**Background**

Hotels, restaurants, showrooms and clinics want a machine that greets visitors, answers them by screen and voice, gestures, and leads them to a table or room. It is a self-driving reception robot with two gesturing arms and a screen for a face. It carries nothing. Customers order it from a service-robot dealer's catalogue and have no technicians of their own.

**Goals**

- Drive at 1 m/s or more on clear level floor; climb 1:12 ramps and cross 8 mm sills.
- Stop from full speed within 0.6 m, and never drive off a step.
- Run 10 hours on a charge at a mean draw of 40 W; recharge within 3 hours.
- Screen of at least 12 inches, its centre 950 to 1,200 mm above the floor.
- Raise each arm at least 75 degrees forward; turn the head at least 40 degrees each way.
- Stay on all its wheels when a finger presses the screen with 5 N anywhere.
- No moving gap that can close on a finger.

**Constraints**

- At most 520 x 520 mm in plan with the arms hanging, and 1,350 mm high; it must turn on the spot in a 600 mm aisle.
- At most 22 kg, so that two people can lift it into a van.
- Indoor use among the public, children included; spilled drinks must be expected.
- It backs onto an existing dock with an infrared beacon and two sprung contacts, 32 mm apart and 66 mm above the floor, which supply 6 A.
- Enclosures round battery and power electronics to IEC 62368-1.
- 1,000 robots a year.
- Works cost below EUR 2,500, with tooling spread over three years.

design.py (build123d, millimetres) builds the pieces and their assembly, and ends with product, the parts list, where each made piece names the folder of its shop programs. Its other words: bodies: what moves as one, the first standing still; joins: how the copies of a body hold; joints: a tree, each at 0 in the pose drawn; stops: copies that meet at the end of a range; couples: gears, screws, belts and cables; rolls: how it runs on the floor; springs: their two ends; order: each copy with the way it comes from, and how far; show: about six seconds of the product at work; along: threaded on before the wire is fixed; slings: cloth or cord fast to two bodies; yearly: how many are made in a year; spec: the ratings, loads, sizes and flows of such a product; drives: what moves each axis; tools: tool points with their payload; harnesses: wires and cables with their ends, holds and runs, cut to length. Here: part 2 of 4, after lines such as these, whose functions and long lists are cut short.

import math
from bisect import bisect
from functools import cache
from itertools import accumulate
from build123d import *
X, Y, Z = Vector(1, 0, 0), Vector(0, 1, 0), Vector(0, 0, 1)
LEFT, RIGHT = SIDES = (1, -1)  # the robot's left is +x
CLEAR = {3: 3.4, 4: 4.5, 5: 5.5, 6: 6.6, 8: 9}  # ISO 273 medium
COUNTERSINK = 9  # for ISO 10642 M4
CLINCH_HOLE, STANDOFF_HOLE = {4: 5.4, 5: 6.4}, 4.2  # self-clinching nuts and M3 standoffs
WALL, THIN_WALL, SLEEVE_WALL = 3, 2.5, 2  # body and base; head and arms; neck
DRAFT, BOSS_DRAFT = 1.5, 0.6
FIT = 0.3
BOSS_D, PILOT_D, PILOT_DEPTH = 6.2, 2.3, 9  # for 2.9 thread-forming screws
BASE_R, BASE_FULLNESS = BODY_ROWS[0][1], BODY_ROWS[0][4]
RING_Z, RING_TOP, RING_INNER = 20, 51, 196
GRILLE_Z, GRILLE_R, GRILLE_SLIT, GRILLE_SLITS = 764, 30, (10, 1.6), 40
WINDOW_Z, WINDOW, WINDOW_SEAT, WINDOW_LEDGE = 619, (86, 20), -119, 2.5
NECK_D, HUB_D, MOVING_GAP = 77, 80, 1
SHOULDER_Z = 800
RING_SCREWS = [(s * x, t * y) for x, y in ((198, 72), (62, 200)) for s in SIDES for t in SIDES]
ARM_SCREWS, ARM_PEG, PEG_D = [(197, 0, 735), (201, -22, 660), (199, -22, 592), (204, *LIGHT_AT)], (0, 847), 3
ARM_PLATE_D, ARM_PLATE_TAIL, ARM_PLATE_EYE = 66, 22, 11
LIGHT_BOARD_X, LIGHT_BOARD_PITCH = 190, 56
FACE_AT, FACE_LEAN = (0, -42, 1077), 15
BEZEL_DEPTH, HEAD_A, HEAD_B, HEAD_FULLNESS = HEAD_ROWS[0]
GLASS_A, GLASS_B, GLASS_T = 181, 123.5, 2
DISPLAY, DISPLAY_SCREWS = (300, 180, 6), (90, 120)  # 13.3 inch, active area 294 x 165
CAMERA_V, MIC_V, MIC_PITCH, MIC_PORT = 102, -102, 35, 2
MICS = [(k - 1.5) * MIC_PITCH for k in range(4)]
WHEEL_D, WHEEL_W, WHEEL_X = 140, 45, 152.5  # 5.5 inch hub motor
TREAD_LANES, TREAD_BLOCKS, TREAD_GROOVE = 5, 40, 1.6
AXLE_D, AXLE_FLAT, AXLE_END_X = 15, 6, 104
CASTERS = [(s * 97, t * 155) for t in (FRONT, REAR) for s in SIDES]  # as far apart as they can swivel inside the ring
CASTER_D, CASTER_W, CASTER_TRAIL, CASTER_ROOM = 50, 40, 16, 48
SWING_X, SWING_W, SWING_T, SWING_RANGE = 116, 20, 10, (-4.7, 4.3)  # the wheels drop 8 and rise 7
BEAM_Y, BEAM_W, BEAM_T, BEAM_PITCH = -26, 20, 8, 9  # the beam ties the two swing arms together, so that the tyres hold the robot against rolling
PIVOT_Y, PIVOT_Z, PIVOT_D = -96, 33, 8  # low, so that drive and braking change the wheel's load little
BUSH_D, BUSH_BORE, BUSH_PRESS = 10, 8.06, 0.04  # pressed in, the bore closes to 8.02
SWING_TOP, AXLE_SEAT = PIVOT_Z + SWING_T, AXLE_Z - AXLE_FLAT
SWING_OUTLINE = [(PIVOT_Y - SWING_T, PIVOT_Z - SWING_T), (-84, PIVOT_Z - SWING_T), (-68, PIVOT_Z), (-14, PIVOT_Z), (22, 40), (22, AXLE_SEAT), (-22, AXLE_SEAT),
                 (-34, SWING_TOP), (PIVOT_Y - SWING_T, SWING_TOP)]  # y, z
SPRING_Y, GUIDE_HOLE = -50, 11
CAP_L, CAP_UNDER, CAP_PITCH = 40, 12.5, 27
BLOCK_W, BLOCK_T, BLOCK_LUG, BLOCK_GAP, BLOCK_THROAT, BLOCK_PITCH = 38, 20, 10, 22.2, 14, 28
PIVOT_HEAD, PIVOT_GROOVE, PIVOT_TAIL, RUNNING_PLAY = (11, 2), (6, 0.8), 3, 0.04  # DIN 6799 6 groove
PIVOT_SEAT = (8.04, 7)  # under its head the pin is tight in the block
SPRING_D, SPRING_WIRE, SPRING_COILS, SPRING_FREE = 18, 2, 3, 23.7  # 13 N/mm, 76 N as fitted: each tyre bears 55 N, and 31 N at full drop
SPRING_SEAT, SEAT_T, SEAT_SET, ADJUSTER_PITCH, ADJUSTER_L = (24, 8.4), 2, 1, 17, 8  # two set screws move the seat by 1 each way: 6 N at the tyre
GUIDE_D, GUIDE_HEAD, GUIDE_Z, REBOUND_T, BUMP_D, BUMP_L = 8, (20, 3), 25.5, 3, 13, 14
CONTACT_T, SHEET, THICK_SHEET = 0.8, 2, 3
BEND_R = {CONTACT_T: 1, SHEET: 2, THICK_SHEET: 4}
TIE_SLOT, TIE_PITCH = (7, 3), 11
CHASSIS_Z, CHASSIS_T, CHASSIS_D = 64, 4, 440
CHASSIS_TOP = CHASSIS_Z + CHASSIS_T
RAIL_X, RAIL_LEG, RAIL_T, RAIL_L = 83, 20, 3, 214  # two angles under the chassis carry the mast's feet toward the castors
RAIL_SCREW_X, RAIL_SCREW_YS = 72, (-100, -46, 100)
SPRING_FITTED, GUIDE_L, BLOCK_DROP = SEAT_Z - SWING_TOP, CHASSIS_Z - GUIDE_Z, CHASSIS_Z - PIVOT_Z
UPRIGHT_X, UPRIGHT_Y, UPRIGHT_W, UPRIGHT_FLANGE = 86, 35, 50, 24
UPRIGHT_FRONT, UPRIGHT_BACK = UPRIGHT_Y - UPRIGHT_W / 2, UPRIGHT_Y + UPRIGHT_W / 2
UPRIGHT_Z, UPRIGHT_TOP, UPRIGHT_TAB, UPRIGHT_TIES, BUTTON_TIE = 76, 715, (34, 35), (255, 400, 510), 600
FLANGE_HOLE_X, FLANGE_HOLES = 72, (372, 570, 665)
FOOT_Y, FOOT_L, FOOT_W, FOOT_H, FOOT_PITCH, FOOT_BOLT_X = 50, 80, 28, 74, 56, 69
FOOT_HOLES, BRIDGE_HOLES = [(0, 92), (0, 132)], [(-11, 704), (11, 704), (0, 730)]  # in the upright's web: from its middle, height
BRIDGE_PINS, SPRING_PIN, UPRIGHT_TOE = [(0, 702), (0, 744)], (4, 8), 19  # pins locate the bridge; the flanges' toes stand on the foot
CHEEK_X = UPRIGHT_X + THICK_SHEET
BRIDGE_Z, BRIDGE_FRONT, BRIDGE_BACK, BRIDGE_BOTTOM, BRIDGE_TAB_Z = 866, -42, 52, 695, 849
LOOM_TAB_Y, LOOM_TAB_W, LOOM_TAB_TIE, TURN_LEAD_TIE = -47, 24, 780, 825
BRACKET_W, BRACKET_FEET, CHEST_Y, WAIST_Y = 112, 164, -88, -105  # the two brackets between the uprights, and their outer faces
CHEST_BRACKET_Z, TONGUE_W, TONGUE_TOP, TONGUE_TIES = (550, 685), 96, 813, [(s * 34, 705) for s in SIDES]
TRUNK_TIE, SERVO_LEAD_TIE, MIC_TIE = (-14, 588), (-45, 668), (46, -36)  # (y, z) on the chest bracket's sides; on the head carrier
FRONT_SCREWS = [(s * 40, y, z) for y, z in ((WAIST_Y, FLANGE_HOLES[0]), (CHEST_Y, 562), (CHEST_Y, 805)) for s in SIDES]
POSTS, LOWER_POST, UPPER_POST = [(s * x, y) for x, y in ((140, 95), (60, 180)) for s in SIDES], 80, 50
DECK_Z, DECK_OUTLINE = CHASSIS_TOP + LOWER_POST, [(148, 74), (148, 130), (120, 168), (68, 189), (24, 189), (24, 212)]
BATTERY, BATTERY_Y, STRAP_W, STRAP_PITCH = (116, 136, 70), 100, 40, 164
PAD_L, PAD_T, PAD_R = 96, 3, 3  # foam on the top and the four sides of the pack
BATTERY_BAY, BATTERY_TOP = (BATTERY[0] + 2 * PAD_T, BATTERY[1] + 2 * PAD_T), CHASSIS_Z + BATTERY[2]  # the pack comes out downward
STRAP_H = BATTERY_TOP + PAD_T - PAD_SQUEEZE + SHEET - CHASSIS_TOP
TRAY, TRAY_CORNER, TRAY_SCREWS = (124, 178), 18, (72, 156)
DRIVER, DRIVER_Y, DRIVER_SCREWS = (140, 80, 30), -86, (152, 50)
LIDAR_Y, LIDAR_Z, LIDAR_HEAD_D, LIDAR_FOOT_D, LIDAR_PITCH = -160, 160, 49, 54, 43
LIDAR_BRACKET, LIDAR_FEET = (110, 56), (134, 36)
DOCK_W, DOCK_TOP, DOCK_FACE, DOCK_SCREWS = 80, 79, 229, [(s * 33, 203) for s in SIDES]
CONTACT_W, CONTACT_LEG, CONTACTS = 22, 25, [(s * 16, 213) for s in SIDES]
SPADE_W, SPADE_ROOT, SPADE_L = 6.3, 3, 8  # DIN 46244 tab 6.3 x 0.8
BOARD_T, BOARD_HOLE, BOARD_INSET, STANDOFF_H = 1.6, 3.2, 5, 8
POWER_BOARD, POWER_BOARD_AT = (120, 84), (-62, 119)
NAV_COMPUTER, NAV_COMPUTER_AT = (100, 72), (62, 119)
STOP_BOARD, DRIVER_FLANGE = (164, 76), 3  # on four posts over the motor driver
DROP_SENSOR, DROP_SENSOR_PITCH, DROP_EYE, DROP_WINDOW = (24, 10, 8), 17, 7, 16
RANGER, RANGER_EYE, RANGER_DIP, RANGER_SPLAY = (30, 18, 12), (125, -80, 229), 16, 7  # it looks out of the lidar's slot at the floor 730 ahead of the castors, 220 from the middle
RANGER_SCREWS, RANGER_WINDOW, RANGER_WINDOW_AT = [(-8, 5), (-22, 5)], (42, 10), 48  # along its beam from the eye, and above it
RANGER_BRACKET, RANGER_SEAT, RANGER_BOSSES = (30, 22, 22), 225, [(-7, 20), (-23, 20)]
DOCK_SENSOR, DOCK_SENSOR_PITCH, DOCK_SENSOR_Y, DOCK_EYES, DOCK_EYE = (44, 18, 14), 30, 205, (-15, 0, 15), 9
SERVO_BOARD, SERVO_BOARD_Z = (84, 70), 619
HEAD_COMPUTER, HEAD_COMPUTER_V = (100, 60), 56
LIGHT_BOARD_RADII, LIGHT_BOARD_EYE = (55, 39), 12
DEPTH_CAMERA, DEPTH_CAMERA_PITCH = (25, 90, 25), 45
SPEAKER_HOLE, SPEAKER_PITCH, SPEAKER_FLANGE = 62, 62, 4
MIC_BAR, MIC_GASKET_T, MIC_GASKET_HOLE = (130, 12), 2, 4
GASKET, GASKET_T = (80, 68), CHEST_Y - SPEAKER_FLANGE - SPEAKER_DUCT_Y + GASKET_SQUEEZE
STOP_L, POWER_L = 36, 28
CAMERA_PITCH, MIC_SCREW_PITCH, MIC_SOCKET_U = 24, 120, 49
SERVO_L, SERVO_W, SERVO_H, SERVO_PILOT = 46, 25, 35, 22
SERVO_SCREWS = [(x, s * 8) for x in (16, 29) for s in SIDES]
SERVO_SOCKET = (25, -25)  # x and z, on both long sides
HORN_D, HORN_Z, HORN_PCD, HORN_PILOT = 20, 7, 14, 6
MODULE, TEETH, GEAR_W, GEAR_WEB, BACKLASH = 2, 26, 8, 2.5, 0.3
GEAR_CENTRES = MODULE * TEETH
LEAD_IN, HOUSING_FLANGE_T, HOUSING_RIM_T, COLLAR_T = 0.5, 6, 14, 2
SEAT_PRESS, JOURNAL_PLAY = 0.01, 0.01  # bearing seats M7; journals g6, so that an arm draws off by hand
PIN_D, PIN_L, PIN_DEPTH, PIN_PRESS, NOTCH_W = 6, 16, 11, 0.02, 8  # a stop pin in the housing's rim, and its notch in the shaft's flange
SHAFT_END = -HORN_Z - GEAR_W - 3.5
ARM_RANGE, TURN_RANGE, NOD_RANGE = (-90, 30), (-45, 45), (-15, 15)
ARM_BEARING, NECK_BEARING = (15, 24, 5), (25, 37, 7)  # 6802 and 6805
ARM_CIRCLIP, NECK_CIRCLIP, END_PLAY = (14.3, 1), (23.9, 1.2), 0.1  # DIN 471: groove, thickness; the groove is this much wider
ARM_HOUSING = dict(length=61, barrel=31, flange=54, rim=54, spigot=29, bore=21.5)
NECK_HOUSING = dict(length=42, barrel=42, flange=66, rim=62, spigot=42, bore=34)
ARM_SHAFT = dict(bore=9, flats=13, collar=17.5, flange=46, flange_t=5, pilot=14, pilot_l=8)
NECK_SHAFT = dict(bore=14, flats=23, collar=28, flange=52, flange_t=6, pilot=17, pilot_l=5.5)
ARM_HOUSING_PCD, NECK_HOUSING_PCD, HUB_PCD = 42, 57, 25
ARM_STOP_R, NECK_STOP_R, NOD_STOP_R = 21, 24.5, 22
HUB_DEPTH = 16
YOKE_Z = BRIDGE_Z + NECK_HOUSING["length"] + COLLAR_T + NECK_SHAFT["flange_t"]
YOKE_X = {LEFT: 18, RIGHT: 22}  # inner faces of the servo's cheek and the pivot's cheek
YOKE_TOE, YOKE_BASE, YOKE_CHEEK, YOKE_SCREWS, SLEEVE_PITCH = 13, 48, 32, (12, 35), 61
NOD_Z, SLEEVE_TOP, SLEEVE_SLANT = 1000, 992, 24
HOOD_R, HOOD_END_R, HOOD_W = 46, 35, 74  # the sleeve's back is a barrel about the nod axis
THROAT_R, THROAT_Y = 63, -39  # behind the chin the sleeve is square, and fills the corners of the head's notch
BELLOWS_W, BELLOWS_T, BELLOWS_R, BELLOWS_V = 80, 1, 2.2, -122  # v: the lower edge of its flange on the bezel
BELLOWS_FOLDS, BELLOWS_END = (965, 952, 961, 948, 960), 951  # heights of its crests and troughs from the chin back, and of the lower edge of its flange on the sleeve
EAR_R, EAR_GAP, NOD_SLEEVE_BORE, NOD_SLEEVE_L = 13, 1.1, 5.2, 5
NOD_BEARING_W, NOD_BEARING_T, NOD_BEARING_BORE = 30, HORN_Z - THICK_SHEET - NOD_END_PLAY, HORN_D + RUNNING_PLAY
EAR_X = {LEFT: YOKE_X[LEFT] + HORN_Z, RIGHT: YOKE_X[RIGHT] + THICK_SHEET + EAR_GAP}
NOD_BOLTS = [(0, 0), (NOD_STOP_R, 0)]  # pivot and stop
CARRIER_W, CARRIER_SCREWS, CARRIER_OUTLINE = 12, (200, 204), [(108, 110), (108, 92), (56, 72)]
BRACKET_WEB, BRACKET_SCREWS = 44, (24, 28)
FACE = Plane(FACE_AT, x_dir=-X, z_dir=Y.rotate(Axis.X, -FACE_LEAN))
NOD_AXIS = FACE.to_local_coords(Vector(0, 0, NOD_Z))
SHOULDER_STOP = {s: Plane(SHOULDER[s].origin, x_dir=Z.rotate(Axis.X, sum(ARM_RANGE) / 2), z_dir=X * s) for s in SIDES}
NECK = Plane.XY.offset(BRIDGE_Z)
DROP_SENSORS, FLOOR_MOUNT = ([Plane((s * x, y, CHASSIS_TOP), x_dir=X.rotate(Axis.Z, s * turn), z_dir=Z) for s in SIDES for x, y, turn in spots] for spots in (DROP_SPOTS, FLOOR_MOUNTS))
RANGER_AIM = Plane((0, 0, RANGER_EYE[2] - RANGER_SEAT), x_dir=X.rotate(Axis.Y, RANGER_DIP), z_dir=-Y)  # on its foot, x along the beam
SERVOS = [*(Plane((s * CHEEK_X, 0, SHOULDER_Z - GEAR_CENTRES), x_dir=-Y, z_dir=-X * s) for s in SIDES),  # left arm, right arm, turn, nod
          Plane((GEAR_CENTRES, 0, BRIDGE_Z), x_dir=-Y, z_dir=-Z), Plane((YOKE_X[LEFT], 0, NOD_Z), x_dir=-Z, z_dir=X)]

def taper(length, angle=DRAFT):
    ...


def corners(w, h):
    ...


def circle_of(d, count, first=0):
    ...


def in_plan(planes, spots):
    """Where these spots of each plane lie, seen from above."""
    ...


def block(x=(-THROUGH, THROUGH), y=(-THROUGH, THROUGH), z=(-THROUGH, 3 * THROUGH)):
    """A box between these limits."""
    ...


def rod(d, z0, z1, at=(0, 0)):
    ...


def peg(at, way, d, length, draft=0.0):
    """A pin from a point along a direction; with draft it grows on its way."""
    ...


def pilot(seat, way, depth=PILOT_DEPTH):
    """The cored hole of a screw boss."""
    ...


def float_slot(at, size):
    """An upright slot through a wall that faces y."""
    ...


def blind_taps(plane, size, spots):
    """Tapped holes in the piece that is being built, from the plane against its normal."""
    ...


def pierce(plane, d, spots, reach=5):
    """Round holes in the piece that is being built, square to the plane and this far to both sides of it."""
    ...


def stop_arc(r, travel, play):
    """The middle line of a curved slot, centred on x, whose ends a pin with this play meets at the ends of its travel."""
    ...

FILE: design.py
# ---------------------------------------------------------------- Small mouldings

def make_shoulder_hub():
    with BuildPart() as hub:
        add(peg((0, 0, WALL), -Z, HUB_D - 2 * taper(HUB_DEPTH + WALL), HUB_DEPTH + WALL, DRAFT))
        fillet(hub.edges().sort_by(Axis.Z)[-1], 2)
        add(peg((0, 0, 0), -Z, HUB_D - 2 * WALL, HUB_DEPTH, DRAFT), mode=Mode.SUBTRACT)
        pierce(Plane.XY, ARM_SHAFT["pilot"] + 0.2, [(0, 0)])
        pierce(Plane.XY, CLEAR[4], circle_of(HUB_PCD, 4, 45))
    return hub.part


SLEEVE_RIM = Plane((0, 0, SLEEVE_TOP - YOKE_Z), x_dir=X, z_dir=Z.rotate(Axis.X, SLEEVE_SLANT))


def hood(inset):
    """The barrel that fills the head's notch, so that the gap there stays the same over the whole nod."""
    axis, half = Plane.XY.offset(NOD_Z - YOKE_Z), HOOD_W / 2 - inset

    def section(z):
        end, middle = (math.sqrt((r - inset) ** 2 - min(z, 0) ** 2) + taper(z) for r in (HOOD_END_R, HOOD_R))
        x = half + taper(z)
        return Wire([Edge.make_three_point_arc((x, end, z), (0, middle, z), (-x, end, z)), *Wire.make_polygon([(-x, end, z), (-x, -inset, z), (x, -inset, z), (x, end, z)], close=False).edges()])
    return axis * Solid.make_loft([section((HOOD_END_R - inset) * math.sin(math.radians(turn))) for turn in range(-72, 49, 12)])


def throat(inset):
    """The square front of the sleeve, which carries the bellows; its underside is round about the nod axis."""
    with BuildPart() as front:
        for z in (0, THROAT_R):
            with BuildSketch(Plane.XY.offset(NOD_Z - YOKE_Z - THROAT_R - 1 + z)):
                grow = taper(z, BOSS_DRAFT) - inset
                Rectangle(HOOD_W + 2 * grow, grow - THROAT_Y, align=(Align.CENTER, Align.MAX))
        loft(ruled=True)
        add(peg((-NECK_D, 0, NOD_Z - YOKE_Z), X, 2 * (THROAT_R - inset), 2 * NECK_D), mode=Mode.INTERSECT)
    return front.part


def bellows_line():
    """The middle of the bellows' wall, as (y, z): up its flange on the bezel, over the folds, and down its flange on the sleeve."""
    start = FACE.from_local_coords((0, BELLOWS_V, GLASS_T + THIN_WALL + BELLOWS_T / 2))
    front = start.Y + taper(BELLOWS_FOLDS[0] - start.Z, FACE_LEAN)
    back, end = (THROAT_Y - BELLOWS_T / 2 - taper(z + THROAT_R + 1 - NOD_Z, BOSS_DRAFT) for z in (BELLOWS_FOLDS[-1], BELLOWS_END))
    pitch = (back - front) / len(BELLOWS_FOLDS)
    line = [(start.Y, start.Z), *((front + (k + j) * pitch, z) for k, z in enumerate(BELLOWS_FOLDS) for j in (0, 1)), (end, BELLOWS_END)]
    return [(y - THROAT_Y, z - BELLOWS_END) for y, z in line]  # from the lower edge of that flange


def make_chin_bellows():  # it closes the gap between chin and neck over the whole nod
    with BuildPart() as bellows:
        with BuildSketch(Plane.YZ):
            with BuildLine():
                FilletPolyline(*bellows_line(), radius=BELLOWS_R)
            trace(line_width=BELLOWS_T)
        extrude(amount=BELLOWS_W / 2, both=True)
    return bellows.part


def make_neck_sleeve():
    screws = [(0, s * SLEEVE_PITCH / 2) for s in SIDES]
    with BuildPart() as sleeve:
        add([peg((0, 0, -THIN_WALL), Z, NECK_D - 1, 110, BOSS_DRAFT), hood(0), throat(0)])
        add([peg((0, 0, 0), Z, NECK_D - 1 - 2 * SLEEVE_WALL, 110, BOSS_DRAFT), hood(SLEEVE_WALL), throat(SLEEVE_WALL)], mode=Mode.SUBTRACT)
        split(bisect_by=SLEEVE_RIM, keep=Keep.BOTTOM)
        add([peg((*at, -7), Z, BOSS_D, 6, DRAFT) for at in screws])
        pierce(Plane.XY, NECK_SHAFT["flange"] + 1.4, [(0, 0)])
        pierce(Plane.XY, PILOT_D, screws, PILOT_DEPTH)
    return sleeve.part


def make_contact_carrier():  # origin on the middle line of its face, level with the chassis' top
    top, bottom, back = DOCK_TOP - CHASSIS_TOP, RING_TOP + FIT - CHASSIS_TOP, DOCK_SCREWS[0][1] - 7 - DOCK_FACE
    up, down = taper(top, BOSS_DRAFT), taper(-bottom, BOSS_DRAFT)
    with BuildPart() as carrier:
        with BuildSketch(Plane.YZ):
            Polygon((back, 0), (-WALL, 0), (down - WALL, bottom), (-down, bottom), (0, 0), (-up, top - BEND_R[CONTACT_T]), (-up - BEND_R[CONTACT_T], top), (up - WALL, top), (-WALL, WALL), (back, WALL), align=None)
        extrude(amount=DOCK_W, both=True)
        with BuildSketch(Plane.XZ):
            Polygon(*((s * (DOCK_W / 2 - inward), z) for s in SIDES for inward, z in ((down, bottom), (0, 0), (up, top))[::s]), align=None)
        extrude(amount=DOCK_W, both=True, mode=Mode.INTERSECT)
        add([peg((x, y - DOCK_FACE, top), -Z, BOSS_D + 1, top - 1, BOSS_DRAFT) for x, y in CONTACTS])
        add([pilot((x, y - DOCK_FACE, top), -Z, top - 1.5) for x, y in CONTACTS], mode=Mode.SUBTRACT)
        pierce(Plane.XY, CLEAR[4], [(x, y - DOCK_FACE) for x, y in DOCK_SCREWS])
    return carrier.part


def gear_face():
    """Involute teeth of 20 degrees; the first lies on x."""
    pitch_r, pressure = MODULE * TEETH / 2, math.radians(20)
    radii = (pitch_r - 1.25 * MODULE, pitch_r, pitch_r + MODULE)

    def flank(tooth, side):
        rolls = [math.acos(min(1, pitch_r * math.cos(pressure) / r)) for r in radii]
        halves = [(math.pi * MODULE - BACKLASH) / 4 / pitch_r + math.tan(pressure) - pressure - math.tan(roll) + roll for roll in rolls]
        return [(X * r).rotate(Axis.Z, 360 * tooth / TEETH + side * math.degrees(half)) for r, half in zip(radii, halves)]
    edges = []
    for tooth in range(TEETH):
        rising, falling = flank(tooth, -1), flank(tooth, 1)[::-1]
        edges += [Edge.make_three_point_arc(*rising), Edge.make_line(rising[2], falling[0]), Edge.make_three_point_arc(*falling), Edge.make_line(falling[2], flank(tooth + 1, -1)[0])]
    return Face(Wire(edges))


def gear_wheel():
    """Rim and web; the web lies at z = 0."""
    with BuildPart() as wheel:
        extrude(gear_face(), GEAR_W, dir=Z)
        add(peg((0, 0, GEAR_WEB), Z, MODULE * (TEETH - 2.5) - 2 * GEAR_WEB, GEAR_W, BOSS_DRAFT), mode=Mode.SUBTRACT)
    return wheel.part


def shaft_gear(d, flats):
    with BuildPart() as gear:
        add(gear_wheel())
        add(peg((0, 0, GEAR_W), -Z, d + 4, GEAR_W - 1, DRAFT))
        with BuildSketch():
            Circle(d / 2 + 0.04)
            Rectangle(flats + 0.08, 2 * d, mode=Mode.INTERSECT)
        extrude(amount=GEAR_W, mode=Mode.SUBTRACT)
        chamfer(gear.faces().sort_by(Axis.Z)[0].inner_wires()[0].edges(), FIT)
    return gear.part


def make_servo_gear():
    with BuildPart() as gear:
        add(gear_wheel())
        pierce(Plane.XY, HORN_PILOT + 0.1, [(0, 0)])
        pierce(Plane.XY, BOARD_HOLE, circle_of(HORN_PCD, 4, 45))
    return gear.part


def make_shoulder_gear():
    return shaft_gear(ARM_BEARING[0], ARM_SHAFT["flats"])


def make_neck_gear():
    return shaft_gear(NECK_BEARING[0], NECK_SHAFT["flats"])


# ---------------------------------------------------------------- Sheet metal

def folded(corners_, t):
    """The section of a strip t thick whose middle runs through these square corners."""
    with BuildSketch() as section:
        with BuildLine():
            ends = []
            for side in SIDES:
                path = [Vector(p) for p in corners_]
                ways = [(b - a).normalized() for a, b in zip(path, path[1:])]
                here = start = path[0] + Z.cross(ways[0]) * side * t / 2
                for corner, before, after in zip(path[1:], ways, ways[1:]):
                    middle_r = BEND_R[t] + t / 2
                    centre, r = corner + (after - before) * middle_r, middle_r - side * before.cross(after).Z * t / 2
                    Line(here, centre - after * r)
                    here = centre + before * r
                    ThreePointArc(centre - after * r, centre + (before - after).normalized() * r, here)
                ends.append((start, Line(here, path[-1] + Z.cross(ways[-1]) * side * t / 2) @ 1))
            for a, b in zip(*ends):
                Line(a, b)
        make_face()
    return section.sketch


def hat(width, height, feet):
    """The section of a hat bracket that stands on y = 0, by its outer sizes."""
    half = [((width - SHEET) / 2, height - SHEET / 2), ((width - SHEET) / 2, SHEET / 2), (feet / 2, SHEET / 2)]
    return folded([(-x, y) for x, y in half[::-1]] + half, SHEET)


def tie_slots(plane, spots):
    """Two slots at each spot, for a cable tie round a bundle that runs along the plane's y."""
    with BuildSketch(plane) as slots:
        with Locations(*spots), GridLocations(TIE_PITCH, 0, 2, 1):
            SlotOverall(*TIE_SLOT, rotation=90)
    extrude(slots.sketch, THICK_SHEET, both=True, mode=Mode.SUBTRACT)


def board_holes(size, at=(0, 0)):
    return [(at[0] + x, at[1] + y) for x, y in corners(*(v - 2 * BOARD_INSET for v in size))]


BLOCK_BOLTS = [(s * SWING_X + t * BLOCK_PITCH / 2, PIVOT_Y) for s in SIDES for t in SIDES]
GUIDES = [(s * SWING_X, SPRING_Y) for s in SIDES]
FOOT_BOLTS = [(x, FOOT_Y + y) for x, y in corners(2 * FOOT_BOLT_X, FOOT_PITCH)]
STRAP_BOLTS = [(x, BATTERY_Y + y) for x, y in corners(STRAP_W / 2, STRAP_PITCH)]
DRIVER_BOLTS = [(x, DRIVER_Y + y) for x, y in corners(*DRIVER_SCREWS)]
LIDAR_BOLTS = [(x, LIDAR_Y + y) for x, y in corners(*LIDAR_FEET)]
TRAY_BOLTS = [(x, BATTERY_Y + y) for x, y in corners(*TRAY_SCREWS)]
DROP_EYES, DROP_BOLTS = in_plan(DROP_SENSORS, [(0, 0)]), in_plan(DROP_SENSORS, [(s * DROP_SENSOR_PITCH / 2, 0) for s in SIDES])
ADJUSTERS = [(x, y + s * ADJUSTER_PITCH / 2) for x, y in GUIDES for s in SIDES]
BEAM_BOLTS = [(s * SWING_X + t * BEAM_PITCH / 2, BEAM_Y) for s in SIDES for t in SIDES]
RAIL_BOLTS = [(s * FOOT_BOLT_X, FOOT_PITCH / 2 - FOOT_Y) for s in SIDES]  # across the lead slots from the feet
RAIL_SCREWS = [(s * RAIL_SCREW_X, y) for s in SIDES for y in RAIL_SCREW_YS]  # countersunk: the motor driver lies over them
DOCK_SENSOR_BOLTS = [(s * DOCK_SENSOR_PITCH / 2, DOCK_SENSOR_Y) for s in SIDES]
CHASSIS_TAPS = RING_SCREWS + POSTS + STRAP_BOLTS + TRAY_BOLTS + DRIVER_BOLTS + LIDAR_BOLTS + DOCK_SCREWS + ADJUSTERS
DECK_STANDOFFS = board_holes(POWER_BOARD, POWER_BOARD_AT) + board_holes(NAV_COMPUTER, NAV_COMPUTER_AT)
SPEAKER_BOLTS = [(x, GRILLE_Z + z) for x, z in corners(SPEAKER_PITCH, SPEAKER_PITCH)]
DEPTH_CAMERA_BOLTS = [(0, WINDOW_Z + s * DEPTH_CAMERA_PITCH / 2) for s in SIDES]


def make_chassis_plate():
    with BuildPart() as plate:
        with BuildSketch():
            Circle(CHASSIS_D / 2)
            with GridLocations(2 * WHEEL_X, 0, 2, 1):
                RectangleRounded(WHEEL_W + 8, WHEEL_D + 14, 5, mode=Mode.SUBTRACT)
            with GridLocations(2 * AXLE_END_X, 0, 2, 1):  # for the motor's leads
                RectangleRounded(80, 18, 5, mode=Mode.SUBTRACT)
            with GridLocations(2 * SWING_X, 0, 2, 1):
                RectangleRounded(SWING_W + 16, CAP_L + 26, 5, mode=Mode.SUBTRACT)
            with Locations((0, BATTERY_Y)):
                RectangleRounded(*BATTERY_BAY, 9, mode=Mode.SUBTRACT)
        extrude(amount=CHASSIS_T)
        pierce(Plane.XY, CLEAR[8], CASTERS)
        pierce(Plane.XY, CLEAR[6], FOOT_BOLTS + RAIL_BOLTS)
        with Locations(*((*at, CHASSIS_T) for at in RAIL_SCREWS)):
            CounterSinkHole(CLEAR[4] / 2, COUNTERSINK / 2, counter_sink_angle=90)
        pierce(Plane.XY, CLEAR[5], BLOCK_BOLTS)
        pierce(Plane.XY, CLEAR[4], GUIDES)
        pierce(Plane.XY, CLEAR[3], DROP_BOLTS)
        pierce(Plane.XY, DROP_EYE + FIT, DROP_EYES)
        pierce(Plane.XY, 4, CHASSIS_TAPS)
    return plate.part


RAIL_HOLES = {d: [(RAIL_X - x, s * y) for y in sorted({abs(y) for y in ys}) for s in SIDES] for d, x, ys in (  # alike at both ends, so that one piece serves both sides
    (CLEAR[6], FOOT_BOLT_X, [y for _, y in FOOT_BOLTS]), (CLEAR[4], RAIL_SCREW_X, RAIL_SCREW_YS), (CLEAR[5], DRIVER_BOLTS[0][0], [DRIVER_BOLTS[0][1]]))}  # the last: room for a post's tip


def make_chassis_rail():  # origin on the outside of its corner; z = 0 lies on the chassis' underside
    with BuildPart() as rail:
        with BuildSketch(Plane.XZ):
            Polygon((0, 0), (RAIL_LEG, 0), (RAIL_LEG, RAIL_T), (RAIL_T, RAIL_T), (RAIL_T, RAIL_LEG), (0, RAIL_LEG), align=None)
        extrude(amount=RAIL_L / 2, both=True)
        for d, spots in RAIL_HOLES.items():
            pierce(Plane.XY, d, spots)
    return rail.part


def make_ranger_bracket():  # origin under the ranger's eye
    (length, foot, height), side, half = RANGER_BRACKET, RANGER[2] / 2, SHEET / 2
    with BuildPart() as bracket:
        extrude(Plane.YZ * folded([(side + foot, half), (side + half, half), (side + half, height)], SHEET), length, dir=-X)
        pierce(Plane.XY, CLEAR[3], RANGER_BOSSES)
        pierce(RANGER_AIM, CLEAR[3], RANGER_SCREWS, RANGER[2])
    return bracket.part


def make_upright_foot():  # x = 0 is the face that the upright lies on
    half = THICK_SHEET / 2
    with BuildPart() as foot:
        extrude(Plane.XZ * folded([(THICK_SHEET - FOOT_W, half), (half, half), (half, FOOT_H)], THICK_SHEET), FOOT_L / 2, both=True)
        chamfer(foot.edges().filter_by(Axis.X).group_by(Axis.Z)[-1], 15)
        pierce(Plane.XY, CLEAR[6], [(FOOT_BOLT_X - UPRIGHT_X, s * FOOT_PITCH / 2) for s in SIDES])
        pierce(Plane.YZ, CLEAR[5], [(s * (FOOT_Y - UPRIGHT_Y), z - CHASSIS_TOP) for _, z in FOOT_HOLES for s in SIDES])  # one pair for each hand
    return foot.part


def make_upright():  # x = 0 is the outside of the web, z as in the robot
    back, side = -SHEET / 2, (UPRIGHT_W - SHEET) / 2
    with BuildPart() as upright:
        extrude(Pos(0, 0, UPRIGHT_Z) * folded([(-UPRIGHT_FLANGE, -side), (back, -side), (back, side), (-UPRIGHT_FLANGE, side)], SHEET), UPRIGHT_TOP - UPRIGHT_Z, dir=Z)
        with BuildSketch(Plane.YZ):  # the web goes on beside the servo's gear
            with Locations((0, UPRIGHT_TOP)):
                RectangleRounded(UPRIGHT_TAB[0], 2 * UPRIGHT_TAB[1], 8)
        extrude(amount=-SHEET)
        add([block((-UPRIGHT_FLANGE, UPRIGHT_TOE - UPRIGHT_FLANGE), (s * side - SHEET / 2, s * side + SHEET / 2), (CHASSIS_TOP + THICK_SHEET, UPRIGHT_Z)) for s in SIDES])
        pierce(Plane.YZ, CLINCH_HOLE[5], FOOT_HOLES + BRIDGE_HOLES)
        pierce(Plane.YZ, SPRING_PIN[0], BRIDGE_PINS)
        pierce(Plane.XZ, CLINCH_HOLE[4], [(FLANGE_HOLE_X - UPRIGHT_X, z) for z in FLANGE_HOLES], UPRIGHT_W)
        tie_slots(Plane.YZ, [(0, z) for z in (*UPRIGHT_TIES, BUTTON_TIE)])
    return upright.part


def servo_seat(plane):
    pierce(plane, SERVO_PILOT + 0.2, [(0, 0)])
    pierce(plane, CLEAR[3], SERVO_SCREWS)

def make_shoulder_bridge():
    x, z = CHEEK_X - THICK_SHEET / 2, BRIDGE_Z - THICK_SHEET / 2
    tab, loom_tab, under_servo = UPRIGHT_BACK - THICK_SHEET / 2, LOOM_TAB_Y - THICK_SHEET / 2, SHOULDER_Z - GEAR_CENTRES - 18
    with BuildPart() as bridge:
        extrude(Plane.XZ * folded([(-x, BRIDGE_BOTTOM), (-x, z), (x, z), (x, BRIDGE_BOTTOM)], THICK_SHEET), UPRIGHT_BACK, both=True)
        with BuildSketch(Plane.YZ) as cheek:
            Polygon((BRIDGE_FRONT, BRIDGE_Z + 9), (BRIDGE_FRONT, under_servo), (-5, under_servo), (UPRIGHT_FRONT + 2, UPRIGHT_TOP), (UPRIGHT_FRONT + 2, BRIDGE_BOTTOM),
                    (UPRIGHT_BACK - 2, BRIDGE_BOTTOM), (UPRIGHT_BACK - 2, UPRIGHT_TOP), (BRIDGE_BACK, under_servo), (BRIDGE_BACK, BRIDGE_Z + 9), align=None)
            fillet(cheek.vertices(), 5)
        extrude(amount=BASE_R, both=True, mode=Mode.INTERSECT)
        extrude(Plane.YZ * folded([(BRIDGE_BACK - 1, z), (tab, z), (tab, BRIDGE_TAB_Z - 10)], THICK_SHEET), 15, both=True)
        extrude(Plane.YZ * folded([(BRIDGE_FRONT + 1, z), (loom_tab, z), (loom_tab, LOOM_TAB_TIE - 9)], THICK_SHEET), LOOM_TAB_W / 2, both=True)
        tie_slots(Plane.XZ.offset(-loom_tab), [(0, LOOM_TAB_TIE), (0, TURN_LEAD_TIE)])
        for s in SIDES:
            pierce(SHOULDER_STOP[s], ARM_HOUSING["spigot"] + 0.2, [(0, 0)])
            pierce(SHOULDER_STOP[s], CLEAR[4], circle_of(ARM_HOUSING_PCD, 3, 60))
        pierce(NECK, NECK_HOUSING["spigot"] + 0.2, [(0, 0)])
        pierce(NECK, CLEAR[4], circle_of(NECK_HOUSING_PCD, 4, 45))
        for plane in SERVOS[:3]:
            servo_seat(plane)
        pierce(Plane.YZ, CLEAR[5], [(UPRIGHT_Y + y, z) for y, z in BRIDGE_HOLES], BASE_R)
        pierce(Plane.YZ, SPRING_PIN[0], [(UPRIGHT_Y + y, z) for y, z in BRIDGE_PINS], BASE_R)
        pierce(Plane.XZ.offset(-tab), CLINCH_HOLE[4], [(0, BRIDGE_TAB_Z)])
    return bridge.part


def cross_bracket(face_y, z0, z1):
    """A hat between the uprights' front flanges, with the holes for them and for the front shell."""
    with BuildPart() as bracket:
        extrude(Plane((0, UPRIGHT_FRONT, z0), x_dir=-X, z_dir=Z) * hat(BRACKET_W, UPRIGHT_FRONT - face_y, BRACKET_FEET), z1 - z0, dir=Z)
        pierce(Plane.XZ.offset(-UPRIGHT_FRONT), CLEAR[4], [(s * FLANGE_HOLE_X, z) for z in FLANGE_HOLES if z0 < z < z1 for s in SIDES])
        add([float_slot(seat, 3) for seat in FRONT_SCREWS if z0 < seat[2] < z1], mode=Mode.SUBTRACT)
    return bracket.part


def make_waist_bracket():
    return cross_bracket(WAIST_Y, FLANGE_HOLES[0] - 15, FLANGE_HOLES[0] + 15)


def make_chest_bracket():
    web = Plane.XZ.offset(-CHEST_Y)
    with BuildPart() as bracket:
        add(cross_bracket(CHEST_Y, *CHEST_BRACKET_Z))
        with BuildSketch(web):  # the tongue that carries the speaker
            with Locations((0, TONGUE_TOP)):
                RectangleRounded(TONGUE_W, TONGUE_TOP - CHEST_BRACKET_Z[1] + 10, 6, align=(Align.CENTER, Align.MAX))
        extrude(amount=-SHEET)
        pierce(web, SPEAKER_HOLE, [(0, GRILLE_Z)])
        pierce(web, CLEAR[3], [(x, z) for x, _, z in FRONT_SCREWS[-2:]] + SPEAKER_BOLTS + DEPTH_CAMERA_BOLTS)  # the top pair sets the front shell's height
        pierce(web, STANDOFF_HOLE, board_holes(SERVO_BOARD, (0, SERVO_BOARD_Z)))
        tie_slots(web, TONGUE_TIES)
        for s in SIDES:
            tie_slots(Plane((s * BRACKET_W / 2, *TRUNK_TIE), x_dir=Z, z_dir=X), [(0, 0)])
            tie_slots(Plane.YZ.offset(s * BRACKET_W / 2), [SERVO_LEAD_TIE])
    return bracket.part


def make_lidar_bracket():
    height = LIDAR_Z - CHASSIS_TOP
    with BuildPart() as bracket:
        extrude(Plane.XZ * hat(LIDAR_BRACKET[0], height, LIDAR_FEET[0] + 16), LIDAR_BRACKET[1] / 2, both=True)
        pierce(Plane.XY, CLEAR[4], corners(*LIDAR_FEET))
        pierce(Plane.XY.offset(height), CLEAR[3], corners(LIDAR_PITCH, LIDAR_PITCH))
    return bracket.part


def make_battery_strap():
    with BuildPart() as strap:
        extrude(Plane.YZ * hat(BATTERY_BAY[1] + 2 * SHEET, STRAP_H, STRAP_PITCH + 14), STRAP_W / 2, both=True)
        pierce(Plane.XY, CLEAR[4], corners(STRAP_W / 2, STRAP_PITCH))
    return strap.part


def make_battery_tray():
    with BuildPart() as tray:
        with BuildSketch() as outline:
            Rectangle(*TRAY)
            chamfer(outline.vertices(), TRAY_CORNER)
            fillet(outline.vertices(), 6)
        extrude(amount=THICK_SHEET)
        pierce(Plane.XY, CLEAR[4], corners(*TRAY_SCREWS))
        pierce(Plane.XY, CLEAR[5], corners(STRAP_W / 2, STRAP_PITCH))  # room for the tips of the strap's screws
    return tray.part


def make_arm_plate():  # it spreads the hub screws' clamp over the shell, and its tail turns the arm by the nearest screw well
    eye = (ARM_SCREWS[0][2] - SHOULDER_Z, 0)
    with BuildPart() as plate:
        with BuildSketch() as outline:
            Circle(ARM_PLATE_D / 2)
            SlotCenterPoint((eye[0] / 2, 0), eye, ARM_PLATE_TAIL)
            fillet(outline.vertices().filter_by_position(Axis.X, -ARM_PLATE_D / 2, 0), 6)
        extrude(amount=SHEET)
        pierce(Plane.XY, ARM_SHAFT["pilot"] + 0.2, [(0, 0)])
        pierce(Plane.XY, CLEAR[4], circle_of(HUB_PCD, 4, 45))
        pierce(Plane.XY, ARM_PLATE_EYE, [eye])
    return plate.part


def make_deck():
    with BuildPart() as deck:
        with BuildSketch() as outline:
            Polygon(*DECK_OUTLINE, *((-x, y) for x, y in DECK_OUTLINE[::-1]), align=None)
            fillet(outline.vertices(), 6)
        extrude(amount=SHEET)
        pierce(Plane.XY, CLEAR[4], POSTS)
        pierce(Plane.XY, CLEAR[3], DOCK_SENSOR_BOLTS)
        pierce(Plane.XY, STANDOFF_HOLE, DECK_STANDOFFS)
    return deck.part


def make_charging_contact():  # origin at the inside of its corner
    half = CONTACT_T / 2
    with BuildPart() as contact:
        extrude(Plane.YZ * folded([(3 - CONTACT_LEG, half), (half, half), (half, -CONTACT_LEG)], CONTACT_T), CONTACT_W / 2, both=True)
        extrude(Plane.YZ * folded([(4 - CONTACT_LEG, half), (-CONTACT_LEG, half), (-CONTACT_LEG, SPADE_ROOT + SPADE_L)], CONTACT_T), SPADE_W / 2, both=True)
        fillet(contact.edges().filter_by(Axis.Y).group_by(Axis.Z)[0], 3)
        chamfer(contact.edges().filter_by(Axis.Y).group_by(Axis.Z)[-1], 1)
        pierce(Plane.XY, CLEAR[3], [(0, CONTACTS[0][1] - DOCK_FACE)])
    return contact.part


def yoke_half(side, above_axis):
    """A cheek of the neck's yoke with its foot; the two feet lie on each other round the spindle's pilot."""
    x, foot, top = side * (YOKE_X[side] + THICK_SHEET / 2), THICK_SHEET * (1 + side / 2), NOD_Z - YOKE_Z + above_axis
    with BuildPart() as half:
        extrude(Plane.XZ * folded([(x, top), (x, foot), (-side * YOKE_TOE, foot)], THICK_SHEET), YOKE_BASE / 2, both=True)
        with BuildSketch(Plane.YZ) as cheek:
            Polygon(*((s * w / 2, z) for s in SIDES for w, z in ((YOKE_BASE, 0), (YOKE_BASE, 20), (YOKE_CHEEK, 45), (YOKE_CHEEK, top))[::s]), align=None)
            fillet(cheek.vertices().group_by(Axis.Y)[-1], 10)
        extrude(amount=NECK_D, both=True, mode=Mode.INTERSECT)
        pierce(Plane.XY.offset(foot), NECK_SHAFT["pilot"] + 0.2, [(0, 0)])
        pierce(Plane.XY.offset(foot), CLEAR[3], corners(*YOKE_SCREWS))
    return half.part


def make_servo_cheek():
    with BuildPart() as cheek:
        add(yoke_half(LEFT, YOKE_CHEEK / 2))
        servo_seat(Plane(SERVOS[3].origin - Z * YOKE_Z, x_dir=-Z, z_dir=X))
    return cheek.part


def make_pivot_cheek():
    with BuildPart() as cheek:
        add(yoke_half(RIGHT, NOD_STOP_R + 9))
        with BuildSketch():  # lugs for the sleeve
            SlotCenterToCenter(SLEEVE_PITCH, 10, rotation=90)
            Rectangle(YOKE_BASE, YOKE_BASE - 2, mode=Mode.SUBTRACT)
        extrude(amount=THICK_SHEET)
        pierce(Plane.XY, CLEAR[3], [(0, s * SLEEVE_PITCH / 2) for s in SIDES])
        pierce(Plane((-YOKE_X[RIGHT], 0, NOD_Z - YOKE_Z), x_dir=Z, z_dir=-X), CLEAR[5], NOD_BOLTS)
    return cheek.part


def ear_plane(side):
    """The inner face of an ear of the head bracket, about the nod axis, with x upright."""
    return Plane(NOD_AXIS - X * side * EAR_X[side], x_dir=Y.rotate(Axis.X, -FACE_LEAN), z_dir=-X * side)


def make_head_bracket():  # in the head's frame
    left, right = (-s * (EAR_X[s] + THICK_SHEET / 2) for s in SIDES)
    web, v, w = CARRIER_W + SHEET, NOD_AXIS.Y, NOD_AXIS.Z
    with BuildPart() as bracket:
        extrude(Plane.XZ * folded([(left, w + EAR_R), (left, web + THICK_SHEET / 2), (right, web + THICK_SHEET / 2), (right, w + EAR_R)], THICK_SHEET), HEAD_B, both=True)
        with BuildSketch(Plane.YZ) as ear:
            Polygon((BRACKET_WEB / 2, 0), (BRACKET_WEB / 2, web + 20), (v + 25, w + EAR_R), (v - EAR_R, w + EAR_R), (v - EAR_R, w - EAR_R),
                    (-BRACKET_WEB / 2, web + 16), (-BRACKET_WEB / 2, 0), align=None)
            fillet(ear.vertices().group_by(Axis.X)[0], EAR_R - 1)
        extrude(amount=NECK_D, both=True, mode=Mode.INTERSECT)
        pierce(Plane.XY.offset(web), CLEAR[4], corners(*BRACKET_SCREWS))
        tie_slots(Plane.XY.offset(web), [(0, 0)])
        pierce(ear_plane(LEFT), HORN_PILOT + 0.2, [(0, 0)])
        pierce(ear_plane(LEFT), CLEAR[3], circle_of(HORN_PCD, 4, 45))
        pierce(ear_plane(RIGHT), BUSH_D, [(0, 0)])
        with BuildSketch(ear_plane(RIGHT)):  # the stop's sleeve runs in this slot
            SlotArc(stop_arc(NOD_STOP_R, NOD_RANGE, 2 * MOVING_GAP), PIVOT_D + 2 * MOVING_GAP)
        extrude(amount=THICK_SHEET, both=True, mode=Mode.SUBTRACT)
    return bracket.part


HEAD_SENSOR_BOLTS = [(s * pitch / 2, v) for pitch, v in ((CAMERA_PITCH, CAMERA_V), (MIC_SCREW_PITCH, MIC_V)) for s in SIDES]


def make_head_carrier():
    with BuildPart() as carrier:
        with BuildSketch() as outline:
            right = [(u, -v) for u, v in CARRIER_OUTLINE] + CARRIER_OUTLINE[::-1]
            Polygon(*right, *((-u, -v) for u, v in right), align=None)
            fillet(outline.vertices(), 5)
            with Locations((0, -57)):
                RectangleRounded(66, 56, 8, mode=Mode.SUBTRACT)
            with Locations((0, HEAD_COMPUTER_V)):
                RectangleRounded(66, 46, 8, mode=Mode.SUBTRACT)
            RectangleRounded(20, 12, 3, mode=Mode.SUBTRACT)  # behind the cable tie
            with Locations((0, CAMERA_V), (MIC_SOCKET_U, MIC_V)):
                RectangleRounded(12, 8, 1, mode=Mode.SUBTRACT)
        extrude(amount=SHEET)
        pierce(Plane.XY, CLEAR[3], corners(*CARRIER_SCREWS) + corners(*DISPLAY_SCREWS) + HEAD_SENSOR_BOLTS)
        pierce(Plane.XY, CLINCH_HOLE[4], corners(*BRACKET_SCREWS))
        tie_slots(Plane.XY, [MIC_TIE])
        pierce(Plane.XY, STANDOFF_HOLE, board_holes(HEAD_COMPUTER, (0, HEAD_COMPUTER_V)))
    return carrier.part


# ---------------------------------------------------------------- Milled and turned pieces

def make_swing_arm():  # it lies on its side: x and y are the robot's y and z
    with BuildPart() as arm:
        with BuildSketch() as outline:
            Polygon(*SWING_OUTLINE, align=None)
            fillet(outline.vertices(), 5)
        extrude(amount=SWING_W)
        pierce(Plane.XY, BUSH_D, [(PIVOT_Y, PIVOT_Z)], SWING_W)
        pierce(Plane.XZ.offset(-PIVOT_Z), GUIDE_HOLE, [(SPRING_Y, SWING_W / 2)], SWING_T)
        blind_taps(Plane((0, AXLE_SEAT, SWING_W / 2), x_dir=X, z_dir=Y), 5, [(s * CAP_PITCH / 2, 0) for s in SIDES])
        blind_taps(Plane((BEAM_Y, PIVOT_Z, SWING_W / 2), x_dir=Z, z_dir=-Y), 4, [(s * BEAM_PITCH / 2, 0) for s in SIDES])
    return arm.part


def make_axle_beam():
    with BuildPart() as beam:
        Box(2 * SWING_X + SWING_W, BEAM_W, BEAM_T, align=(Align.CENTER, Align.CENTER, Align.MIN))
        pierce(Plane.XY, CLEAR[4], [(x, 0) for x, _ in BEAM_BOLTS], BEAM_T)
    return beam.part


def make_axle_cap():  # origin on the axle; it stops 0.5 short of the arm, so that its screws squeeze the axle
    with BuildPart() as cap:
        add(block((-SWING_W / 2, SWING_W / 2), (-CAP_L / 2, CAP_L / 2), (-CAP_UNDER, AXLE_FLAT - LEAD_IN)))
        with BuildSketch(Plane.YZ):
            SlotCenterPoint((0, AXLE_D), (0, 0), AXLE_D)
        extrude(amount=SWING_W, both=True, mode=Mode.SUBTRACT)
        pierce(Plane.XY, CLEAR[5], [(0, s * CAP_PITCH / 2) for s in SIDES], CAP_L)
    return cap.part


def make_pivot_block():  # y = 0 at the pivot; its foot, toward -y, hangs under the chassis
    with BuildPart() as fork:
        with BuildSketch():
            with Locations((0, (BLOCK_LUG - BLOCK_DROP) / 2)):
                RectangleRounded(BLOCK_W, BLOCK_LUG + BLOCK_DROP, 2)
            with Locations((0, -BLOCK_THROAT)):
                RectangleRounded(BLOCK_GAP, BLOCK_W, 4.5, align=(Align.CENTER, Align.MIN), mode=Mode.SUBTRACT)
        extrude(amount=BLOCK_T)
        pierce(Plane.YZ, PIVOT_D, [(0, BLOCK_T / 2)], BLOCK_W)
        blind_taps(Plane((0, -BLOCK_DROP, BLOCK_T / 2), x_dir=X, z_dir=-Y), 5, [(s * BLOCK_PITCH / 2, 0) for s in SIDES])
    return fork.part


def make_nod_bearing():  # the nod servo's horn runs in it, so that the head's weight doesn't bend the servo's shaft
    with BuildPart() as plate:
        with BuildSketch():
            with Locations((-NOD_BEARING_W / 2, 0)):
                RectangleRounded(NOD_BEARING_W / 2 + SERVO_SCREWS[-1][0] + 6, NOD_BEARING_W, 9, align=(Align.MIN, Align.CENTER))
        extrude(amount=NOD_BEARING_T)
        pierce(Plane.XY, NOD_BEARING_BORE, [(0, 0)])
        pierce(Plane.XY, CLEAR[3], SERVO_SCREWS)
    return plate.part


def turned(profile):
    """A round piece from its half section, as (diameter, z)."""
    with BuildPart() as piece:
        with BuildSketch(Plane.XZ):
            Polygon(*((d / 2, z) for d, z in profile), align=None)
        revolve(axis=Axis.Z)
    return piece.part


def make_pivot_pin():
    d, groove, end = PIVOT_D - RUNNING_PLAY, BLOCK_W + 0.1, BLOCK_W + PIVOT_TAIL
    return turned([(0, -PIVOT_HEAD[1]), (PIVOT_HEAD[0], -PIVOT_HEAD[1]), (PIVOT_HEAD[0], 0), (PIVOT_SEAT[0], 0), PIVOT_SEAT, (d, PIVOT_SEAT[1] + LEAD_IN), (d, groove), (PIVOT_GROOVE[0], groove),
                   (PIVOT_GROOVE[0], groove + PIVOT_GROOVE[1]), (d, groove + PIVOT_GROOVE[1]), (d, end - LEAD_IN), (d - 2 * LEAD_IN, end), (0, end)])


def make_spring_guide():  # z = 0 on its head; it hangs from the chassis
    with BuildPart() as guide:
        add(turned([(0, -GUIDE_HEAD[1]), (GUIDE_HEAD[0], -GUIDE_HEAD[1]), (GUIDE_HEAD[0], 0), (GUIDE_D, 0), (GUIDE_D, GUIDE_L - FIT), (GUIDE_D - 2 * FIT, GUIDE_L), (0, GUIDE_L)]))
        blind_taps(Plane.XY.offset(GUIDE_L), 4, [(0, 0)])
    return guide.part


def make_wheel_spring():
    return tube(SPRING_D, SPRING_D - 2 * SPRING_WIRE, 0, SPRING_FITTED)


def bearing_housing(bearing, stop_r, length, barrel, flange, rim, spigot, bore):
    seat, width, end = bearing[1] - SEAT_PRESS, bearing[2], -THICK_SHEET
    with BuildPart() as housing:
        add(turned([(spigot - 2 * LEAD_IN, end), (spigot, end + LEAD_IN), (spigot, 0), (flange, 0), (flange, HOUSING_FLANGE_T), (barrel, HOUSING_FLANGE_T),
                    (barrel, length - HOUSING_RIM_T), (rim, length - HOUSING_RIM_T), (rim, length - LEAD_IN), (rim - 2 * LEAD_IN, length),
                    (seat + 2 * LEAD_IN, length), (seat, length - LEAD_IN), (seat, length - width), (bore, length - width),
                    (bore, end + width), (seat, end + width), (seat, end + LEAD_IN), (seat + 2 * LEAD_IN, end)]))
        pierce(Plane.XY.offset(length), PIN_D - PIN_PRESS, [(stop_r, 0)], PIN_DEPTH)
    return housing.part


def make_shoulder_housing():
    with BuildPart() as housing:
        add(bearing_housing(ARM_BEARING, ARM_STOP_R, **ARM_HOUSING))
        pierce(Plane.XY, 4, circle_of(ARM_HOUSING_PCD, 3, 60), HOUSING_FLANGE_T)
    return housing.part


def make_neck_housing():
    with BuildPart() as housing:
        add(bearing_housing(NECK_BEARING, NECK_STOP_R, **NECK_HOUSING))
        pierce(Plane.XY, 4, circle_of(NECK_HOUSING_PCD, 4, 45), HOUSING_FLANGE_T)
    return housing.part


def circlip_seats(circlip):
    """Where the two circlips of a shaft begin: behind the gear, and behind the inner bearing."""
    return [z - circlip[1] for z in (-HORN_Z - GEAR_W, -THICK_SHEET)]


def hollow_shaft(bearing, length, circlip, notch, bore, flats, collar, flange, flange_t, pilot, pilot_l):
    d, face = bearing[0] - JOURNAL_PLAY, length + COLLAR_T + flange_t
    grooves = [p for z in circlip_seats(circlip) for p in ((d, z - END_PLAY), (circlip[0], z - END_PLAY), (circlip[0], z + circlip[1]), (d, z + circlip[1]))]
    with BuildPart() as shaft:
        add(turned([(d - 2 * LEAD_IN, SHAFT_END), (d, SHAFT_END + LEAD_IN), *grooves, (d, length), (collar, length), (collar, length + COLLAR_T),
                    (flange, length + COLLAR_T), (flange, face), (pilot, face), (pilot, face + pilot_l - LEAD_IN), (pilot - 2 * LEAD_IN, face + pilot_l),
                    (bore + 2 * LEAD_IN, face + pilot_l), (bore, face + pilot_l - LEAD_IN), (bore, SHAFT_END + LEAD_IN), (bore + 2 * LEAD_IN, SHAFT_END)]))
        add([block(x=(s * flats / 2, s * d), z=(SHAFT_END, -HORN_Z)) for s in SIDES], mode=Mode.SUBTRACT)
        with BuildSketch(Plane.XY.offset(face)):  # the stop pin runs in this notch
            SlotArc(notch, NOTCH_W)
        extrude(amount=-flange_t, mode=Mode.SUBTRACT)
    return shaft.part


ARM_STOP_ARC, NECK_STOP_ARC = stop_arc(ARM_STOP_R, ARM_RANGE, NOTCH_W - PIN_D), stop_arc(NECK_STOP_R, TURN_RANGE, NOTCH_W - PIN_D)


def make_shoulder_shaft():
    with BuildPart() as shaft:
        add(hollow_shaft(ARM_BEARING, ARM_HOUSING["length"], ARM_CIRCLIP, ARM_STOP_ARC, **ARM_SHAFT))
        pierce(Plane.XY.offset(ARM_HOUSING["length"]), 4, circle_of(HUB_PCD, 4, 45), 10)
    return shaft.part


def make_neck_spindle():
    with BuildPart() as spindle:
        add(hollow_shaft(NECK_BEARING, NECK_HOUSING["length"], NECK_CIRCLIP, NECK_STOP_ARC, **NECK_SHAFT))
        pierce(Plane.XY.offset(NECK_HOUSING["length"]), 3, corners(*YOKE_SCREWS), 10)
    return spindle.part


# ---------------------------------------------------------------- Foam

def make_battery_pad():
    with BuildPart() as pad:
        with BuildSketch():
            RectangleRounded(STRAP_W, PAD_L, PAD_R)
        extrude(amount=PAD_T)
    return pad.part


def make_microphone_gasket():  # it seals each microphone to its own port through bezel and glass
    with BuildPart() as gasket:
        with BuildSketch():
            RectangleRounded(*MIC_BAR, PAD_R)
        extrude(amount=MIC_GASKET_T)
        pierce(Plane.XY, MIC_GASKET_HOLE, [(u, 0) for u in MICS])
    return gasket.part


def make_speaker_gasket():
    return tube(*GASKET, 0, GASKET_T)


# ---------------------------------------------------------------- Circuit boards

def bare_board(size):
    with BuildPart() as board:
        with BuildSketch():
            RectangleRounded(*size, 3)
        extrude(amount=BOARD_T)
        pierce(Plane.XY, BOARD_HOLE, board_holes(size))
    return board.part


def make_power_board():
    return bare_board(POWER_BOARD)


def make_stop_board():
    with BuildPart() as board:
        with BuildSketch():
            RectangleRounded(*STOP_BOARD, 3)
        extrude(amount=BOARD_T)
        pierce(Plane.XY, CLEAR[4], corners(*DRIVER_SCREWS))
    return board.part


def make_servo_board():
    return bare_board(SERVO_BOARD)


def make_light_board():
    a, b = LIGHT_BOARD_RADII
    with BuildPart() as board:
        with BuildSketch():
            SlotOverall(2 * a, 2 * b)
        extrude(amount=BOARD_T)
        pierce(Plane.XY, LIGHT_BOARD_EYE, [(0, 0)])
        pierce(Plane.XY, BOARD_HOLE, [(s * LIGHT_BOARD_PITCH / 2, 0) for s in SIDES])
    return board.part


# ---------------------------------------------------------------- Bought units

# Sockets of the bought units in their own frames: plug, middle of the mouth, way out, way of the row
PLUG_SIZES = {"JST XH 2": (7.3, 5.7, 5), "JST XH 3": (9.8, 5.7, 5), "JST XH 4": (12.3, 5.7, 5), "JST PH 2": (5.8, 4.5, 4.5), "JST PH 3": (7.8, 4.5, 4.5), "JST PH 4": (9.8, 4.5, 4.5),
              "JST PH 7": (15.8, 4.5, 4.5), "JST VH 2": (7.9, 8.5, 7), "JST GH 4": (6.2, 4.2, 3), "JST GH 5": (7.5, 4.2, 3), "XT30": (10.2, 5.2, 6), "MR30": (11.7, 5.5, 6),
              "JST PH 5": (11.8, 4.5, 4.5), "JST GH 3": (5, 4.2, 3), "USB-C": (8.4, 2.6, 6.5), "FFC 40": (20.6, 0.4, 3), "U.FL": (1.2, 1.2, 0.8), "Micro-Fit 2x3": (9.9, 6.9, 6)}
SOCKETS = {
    "Servo case": {s: ("JST XH 3", (SERVO_SOCKET[0], s * SERVO_W / 2, SERVO_SOCKET[1]), Y * s, Z) for s in SIDES},
    "Motor driver": {"power": ("XT30", (-DRIVER[0] / 2, -10, 14), -X, Y), "can": ("JST PH 3", (DRIVER[0] / 2, 10, 14), X, Y), "halt": ("JST PH 2", (DRIVER[0] / 2, -10, 14), X, Y),
                     **{("phases", s): ("MR30", (s * 56, DRIVER[1] / 2, 16), Y, X) for s in SIDES},
                     **{("encoder", s): ("JST PH 7", (s * 34, DRIVER[1] / 2, 16), Y, X) for s in SIDES}},
    "Navigation computer": {"power": ("JST XH 2", (-42, 10, 9), Z, Y), "lidar": ("JST PH 4", (-42, -12, 8), Z, Y), "can": ("JST PH 3", (42, 6, 8), Z, Y),
                            "serial": ("JST GH 4", (-12, -29, 6), Z, X), "camera": ("USB-C", (10, -29, 10), Z, X), "lan": ("JST GH 5", (30, -29, 6), Z, X),
                            "base": ("JST GH 3", (42, -12, 6), Z, Y), "dock": ("JST PH 5", (-20, 31, 8), Z, X)},
    "Drop sensor": {"signal": ("JST PH 3", (0, 0, DROP_SENSOR[2] + 5), Z, X)},
    "Floor ranger": {"signal": ("JST PH 3", (-RANGER[0], -3, 0), -X, Z)},
    "Dock sensor": {"serial": ("JST PH 5", (DOCK_SENSOR[0] / 2, 0, -DOCK_SENSOR[2] / 2), X, Y)},
    "Head computer": {"power": ("JST XH 2", (-16, -22, 9), Z, X), "lan": ("JST GH 5", (0, -22, 6), Z, X), "speaker": ("JST PH 2", (16, -22, 8), Z, X),
                      "microphones": ("JST GH 4", (34, -22, 6), Z, X), "camera": ("JST GH 4", (0, 25, 6), Z, X), "display": ("FFC 40", (50, 0, 3), X, Y),
                      **{s: ("U.FL", (s * 36, 16, 3), Z, Y) for s in SIDES}},
    "Display": {"signal": ("FFC 40", (95, HEAD_COMPUTER_V, DISPLAY[2] + 1.4), -X, Y)},
    "Face camera": {"usb": ("JST GH 4", (0, 0, 5), Z, X)},
    "Microphone array": {"usb": ("JST GH 4", (MIC_SOCKET_U, 0, 5), Z, X)},
    "Depth camera": {"usb": ("USB-C", (0, -DEPTH_CAMERA[1] / 2, 8), -Y, X)},
    "Lidar": {"serial": ("JST PH 4", (0, 28, 10), Y, X)},
    "Stop button": {"contact": ("JST XH 4", (0, 0, -STOP_L), -Z, X)},
    "Power button": {"contact": ("JST VH 2", (0, 0, -POWER_L), -Z, X)},
    "Release button": {"contact": ("Micro-Fit 2x3", (0, 0, -STOP_L), -Z, X)},
    "Speaker": {"coil": ("JST PH 2", (0, -12, -26), -Z, X)},
}


def sockets(unit):
    """The shrouds and mouths of a unit's sockets."""
    for plug, at, out, row in SOCKETS[unit].values():
        (w, h, depth), plane = PLUG_SIZES[plug], Plane(at, x_dir=row, z_dir=out)
        add(plane * block((-w / 2 - 1.3, w / 2 + 1.3), (-h / 2 - 1.3, h / 2 + 1.3), (-depth - min(2.5, depth), 0)))
        add(plane * block((-w / 2 - 0.1, w / 2 + 0.1), (-h / 2 - 0.1, h / 2 + 0.1), (-depth, 1)), mode=Mode.SUBTRACT)


def tube(outer, inner, z0, z1):
    return turned([(inner, z0), (outer, z0), (outer, z1), (inner, z1)])


def hexagon(flats, z0, z1):
    with BuildPart() as bar:
        with BuildSketch(Plane.XY.offset(z0)):
            RegularPolygon(flats / 2, 6, major_radius=False)
        extrude(amount=z1 - z0)
    return bar.part


RIM_D = WHEEL_D - 22


def make_hub_stator():  # +z outward, z = 0 in the middle of the wheel, the flat toward +x
    end, shoulder = AXLE_END_X - WHEEL_X, SWING_X + SWING_W / 2 - WHEEL_X
    with BuildPart() as stator:
        add(turned([(0, end), (AXLE_D, end), (AXLE_D, shoulder), (20, shoulder), (20, -4), (70, -4), (70, -13), (RIM_D - 16, -13),
                    (RIM_D - 16, 13), (70, 13), (70, 4), (20, 4), (20, 18), (0, 18)]))
        add(block(x=(AXLE_FLAT, AXLE_D), z=(end, shoulder)), mode=Mode.SUBTRACT)
    return stator.part


def make_hub_rotor():
    half = WHEEL_W / 2 - 1
    return turned([(20.1, -half), (RIM_D, -half), (RIM_D, half), (0, half), (0, 18.1), (20.1, 18.1), (20.1, 4.1), (38, 4.1), (38, 17),
                   (RIM_D - 15, 17), (RIM_D - 15, -17), (38, -17), (38, -4.1), (20.1, -4.1)])


def make_tyre():
    lane = (WHEEL_W + TREAD_GROOVE) / TREAD_LANES
    with BuildPart() as tyre:
        add(tube(WHEEL_D, RIM_D, -WHEEL_W / 2, WHEEL_W / 2))
        fillet(tyre.edges().filter_by(GeomType.CIRCLE).group_by(SortBy.RADIUS)[-1], 5)
        add([tube(WHEEL_D + 1, WHEEL_D - 2 * TREAD_GROOVE, k * lane - WHEEL_W / 2 - TREAD_GROOVE, k * lane - WHEEL_W / 2) for k in range(1, TREAD_LANES)], mode=Mode.SUBTRACT)
        with Locations([Rot(0, 0, 360 * (j + k / 2 + 0.25) / TREAD_BLOCKS) * Pos(WHEEL_D / 2, 0, (k - TREAD_LANES // 2) * lane) for k in range(TREAD_LANES) for j in range(TREAD_BLOCKS)]):
            Box(2 * TREAD_GROOVE - 0.4, TREAD_GROOVE, lane - 0.5, mode=Mode.SUBTRACT)
    return tyre.part


FORK_TOP = CASTER_D + 7


def make_caster_stem():  # z as in the robot
    with BuildPart() as stem:
        add([rod(8, FORK_TOP - 4, CHASSIS_Z + 15), hexagon(17, FORK_TOP, CHASSIS_Z)])
    return stem.part


def make_caster_fork():
    with BuildPart() as fork:
        with BuildSketch(Plane.YZ):
            Polygon((-12, FORK_TOP - 1), (CASTER_TRAIL - 8, CASTER_D / 2 - 7), (CASTER_TRAIL + 9, CASTER_D / 2 - 7), (CASTER_TRAIL + 9, CASTER_D / 2 + 8), (12, FORK_TOP - 1), align=None)
        extrude(amount=1.4, both=True)
        add(rod(30, CASTER_D + 1, FORK_TOP))
        add(rod(8.1, FORK_TOP - 4.1, FORK_TOP), mode=Mode.SUBTRACT)
        pierce(Plane.YZ, 6.1, [(CASTER_TRAIL, CASTER_D / 2)])
    return fork.part


def make_caster_wheels():
    half = [(6, 1.5), (CASTER_D - 3, 1.5), (CASTER_D, 3), (CASTER_D, CASTER_W / 2 - 1.5), (CASTER_D - 3, CASTER_W / 2), (CASTER_D - 10, CASTER_W / 2), (CASTER_D - 12, CASTER_W / 2 - 3), (0, CASTER_W / 2 - 3)]
    return turned(half + [(d, -z) for d, z in half[::-1]])

def make_servo_case():  # z = 0 is its mounting face
    with BuildPart() as case:
        with BuildSketch():
            with Locations(((SERVO_L - SERVO_W) / 2, 0)):
                RectangleRounded(SERVO_L, SERVO_W, 2)
        extrude(amount=-SERVO_H)
        add(rod(SERVO_PILOT, 0, 2.5))
        add(rod(HORN_PILOT + 0.1, -8, 3), mode=Mode.SUBTRACT)
        pierce(Plane.XY, 3, SERVO_SCREWS, 7)
        sockets("Servo case")
    return case.part
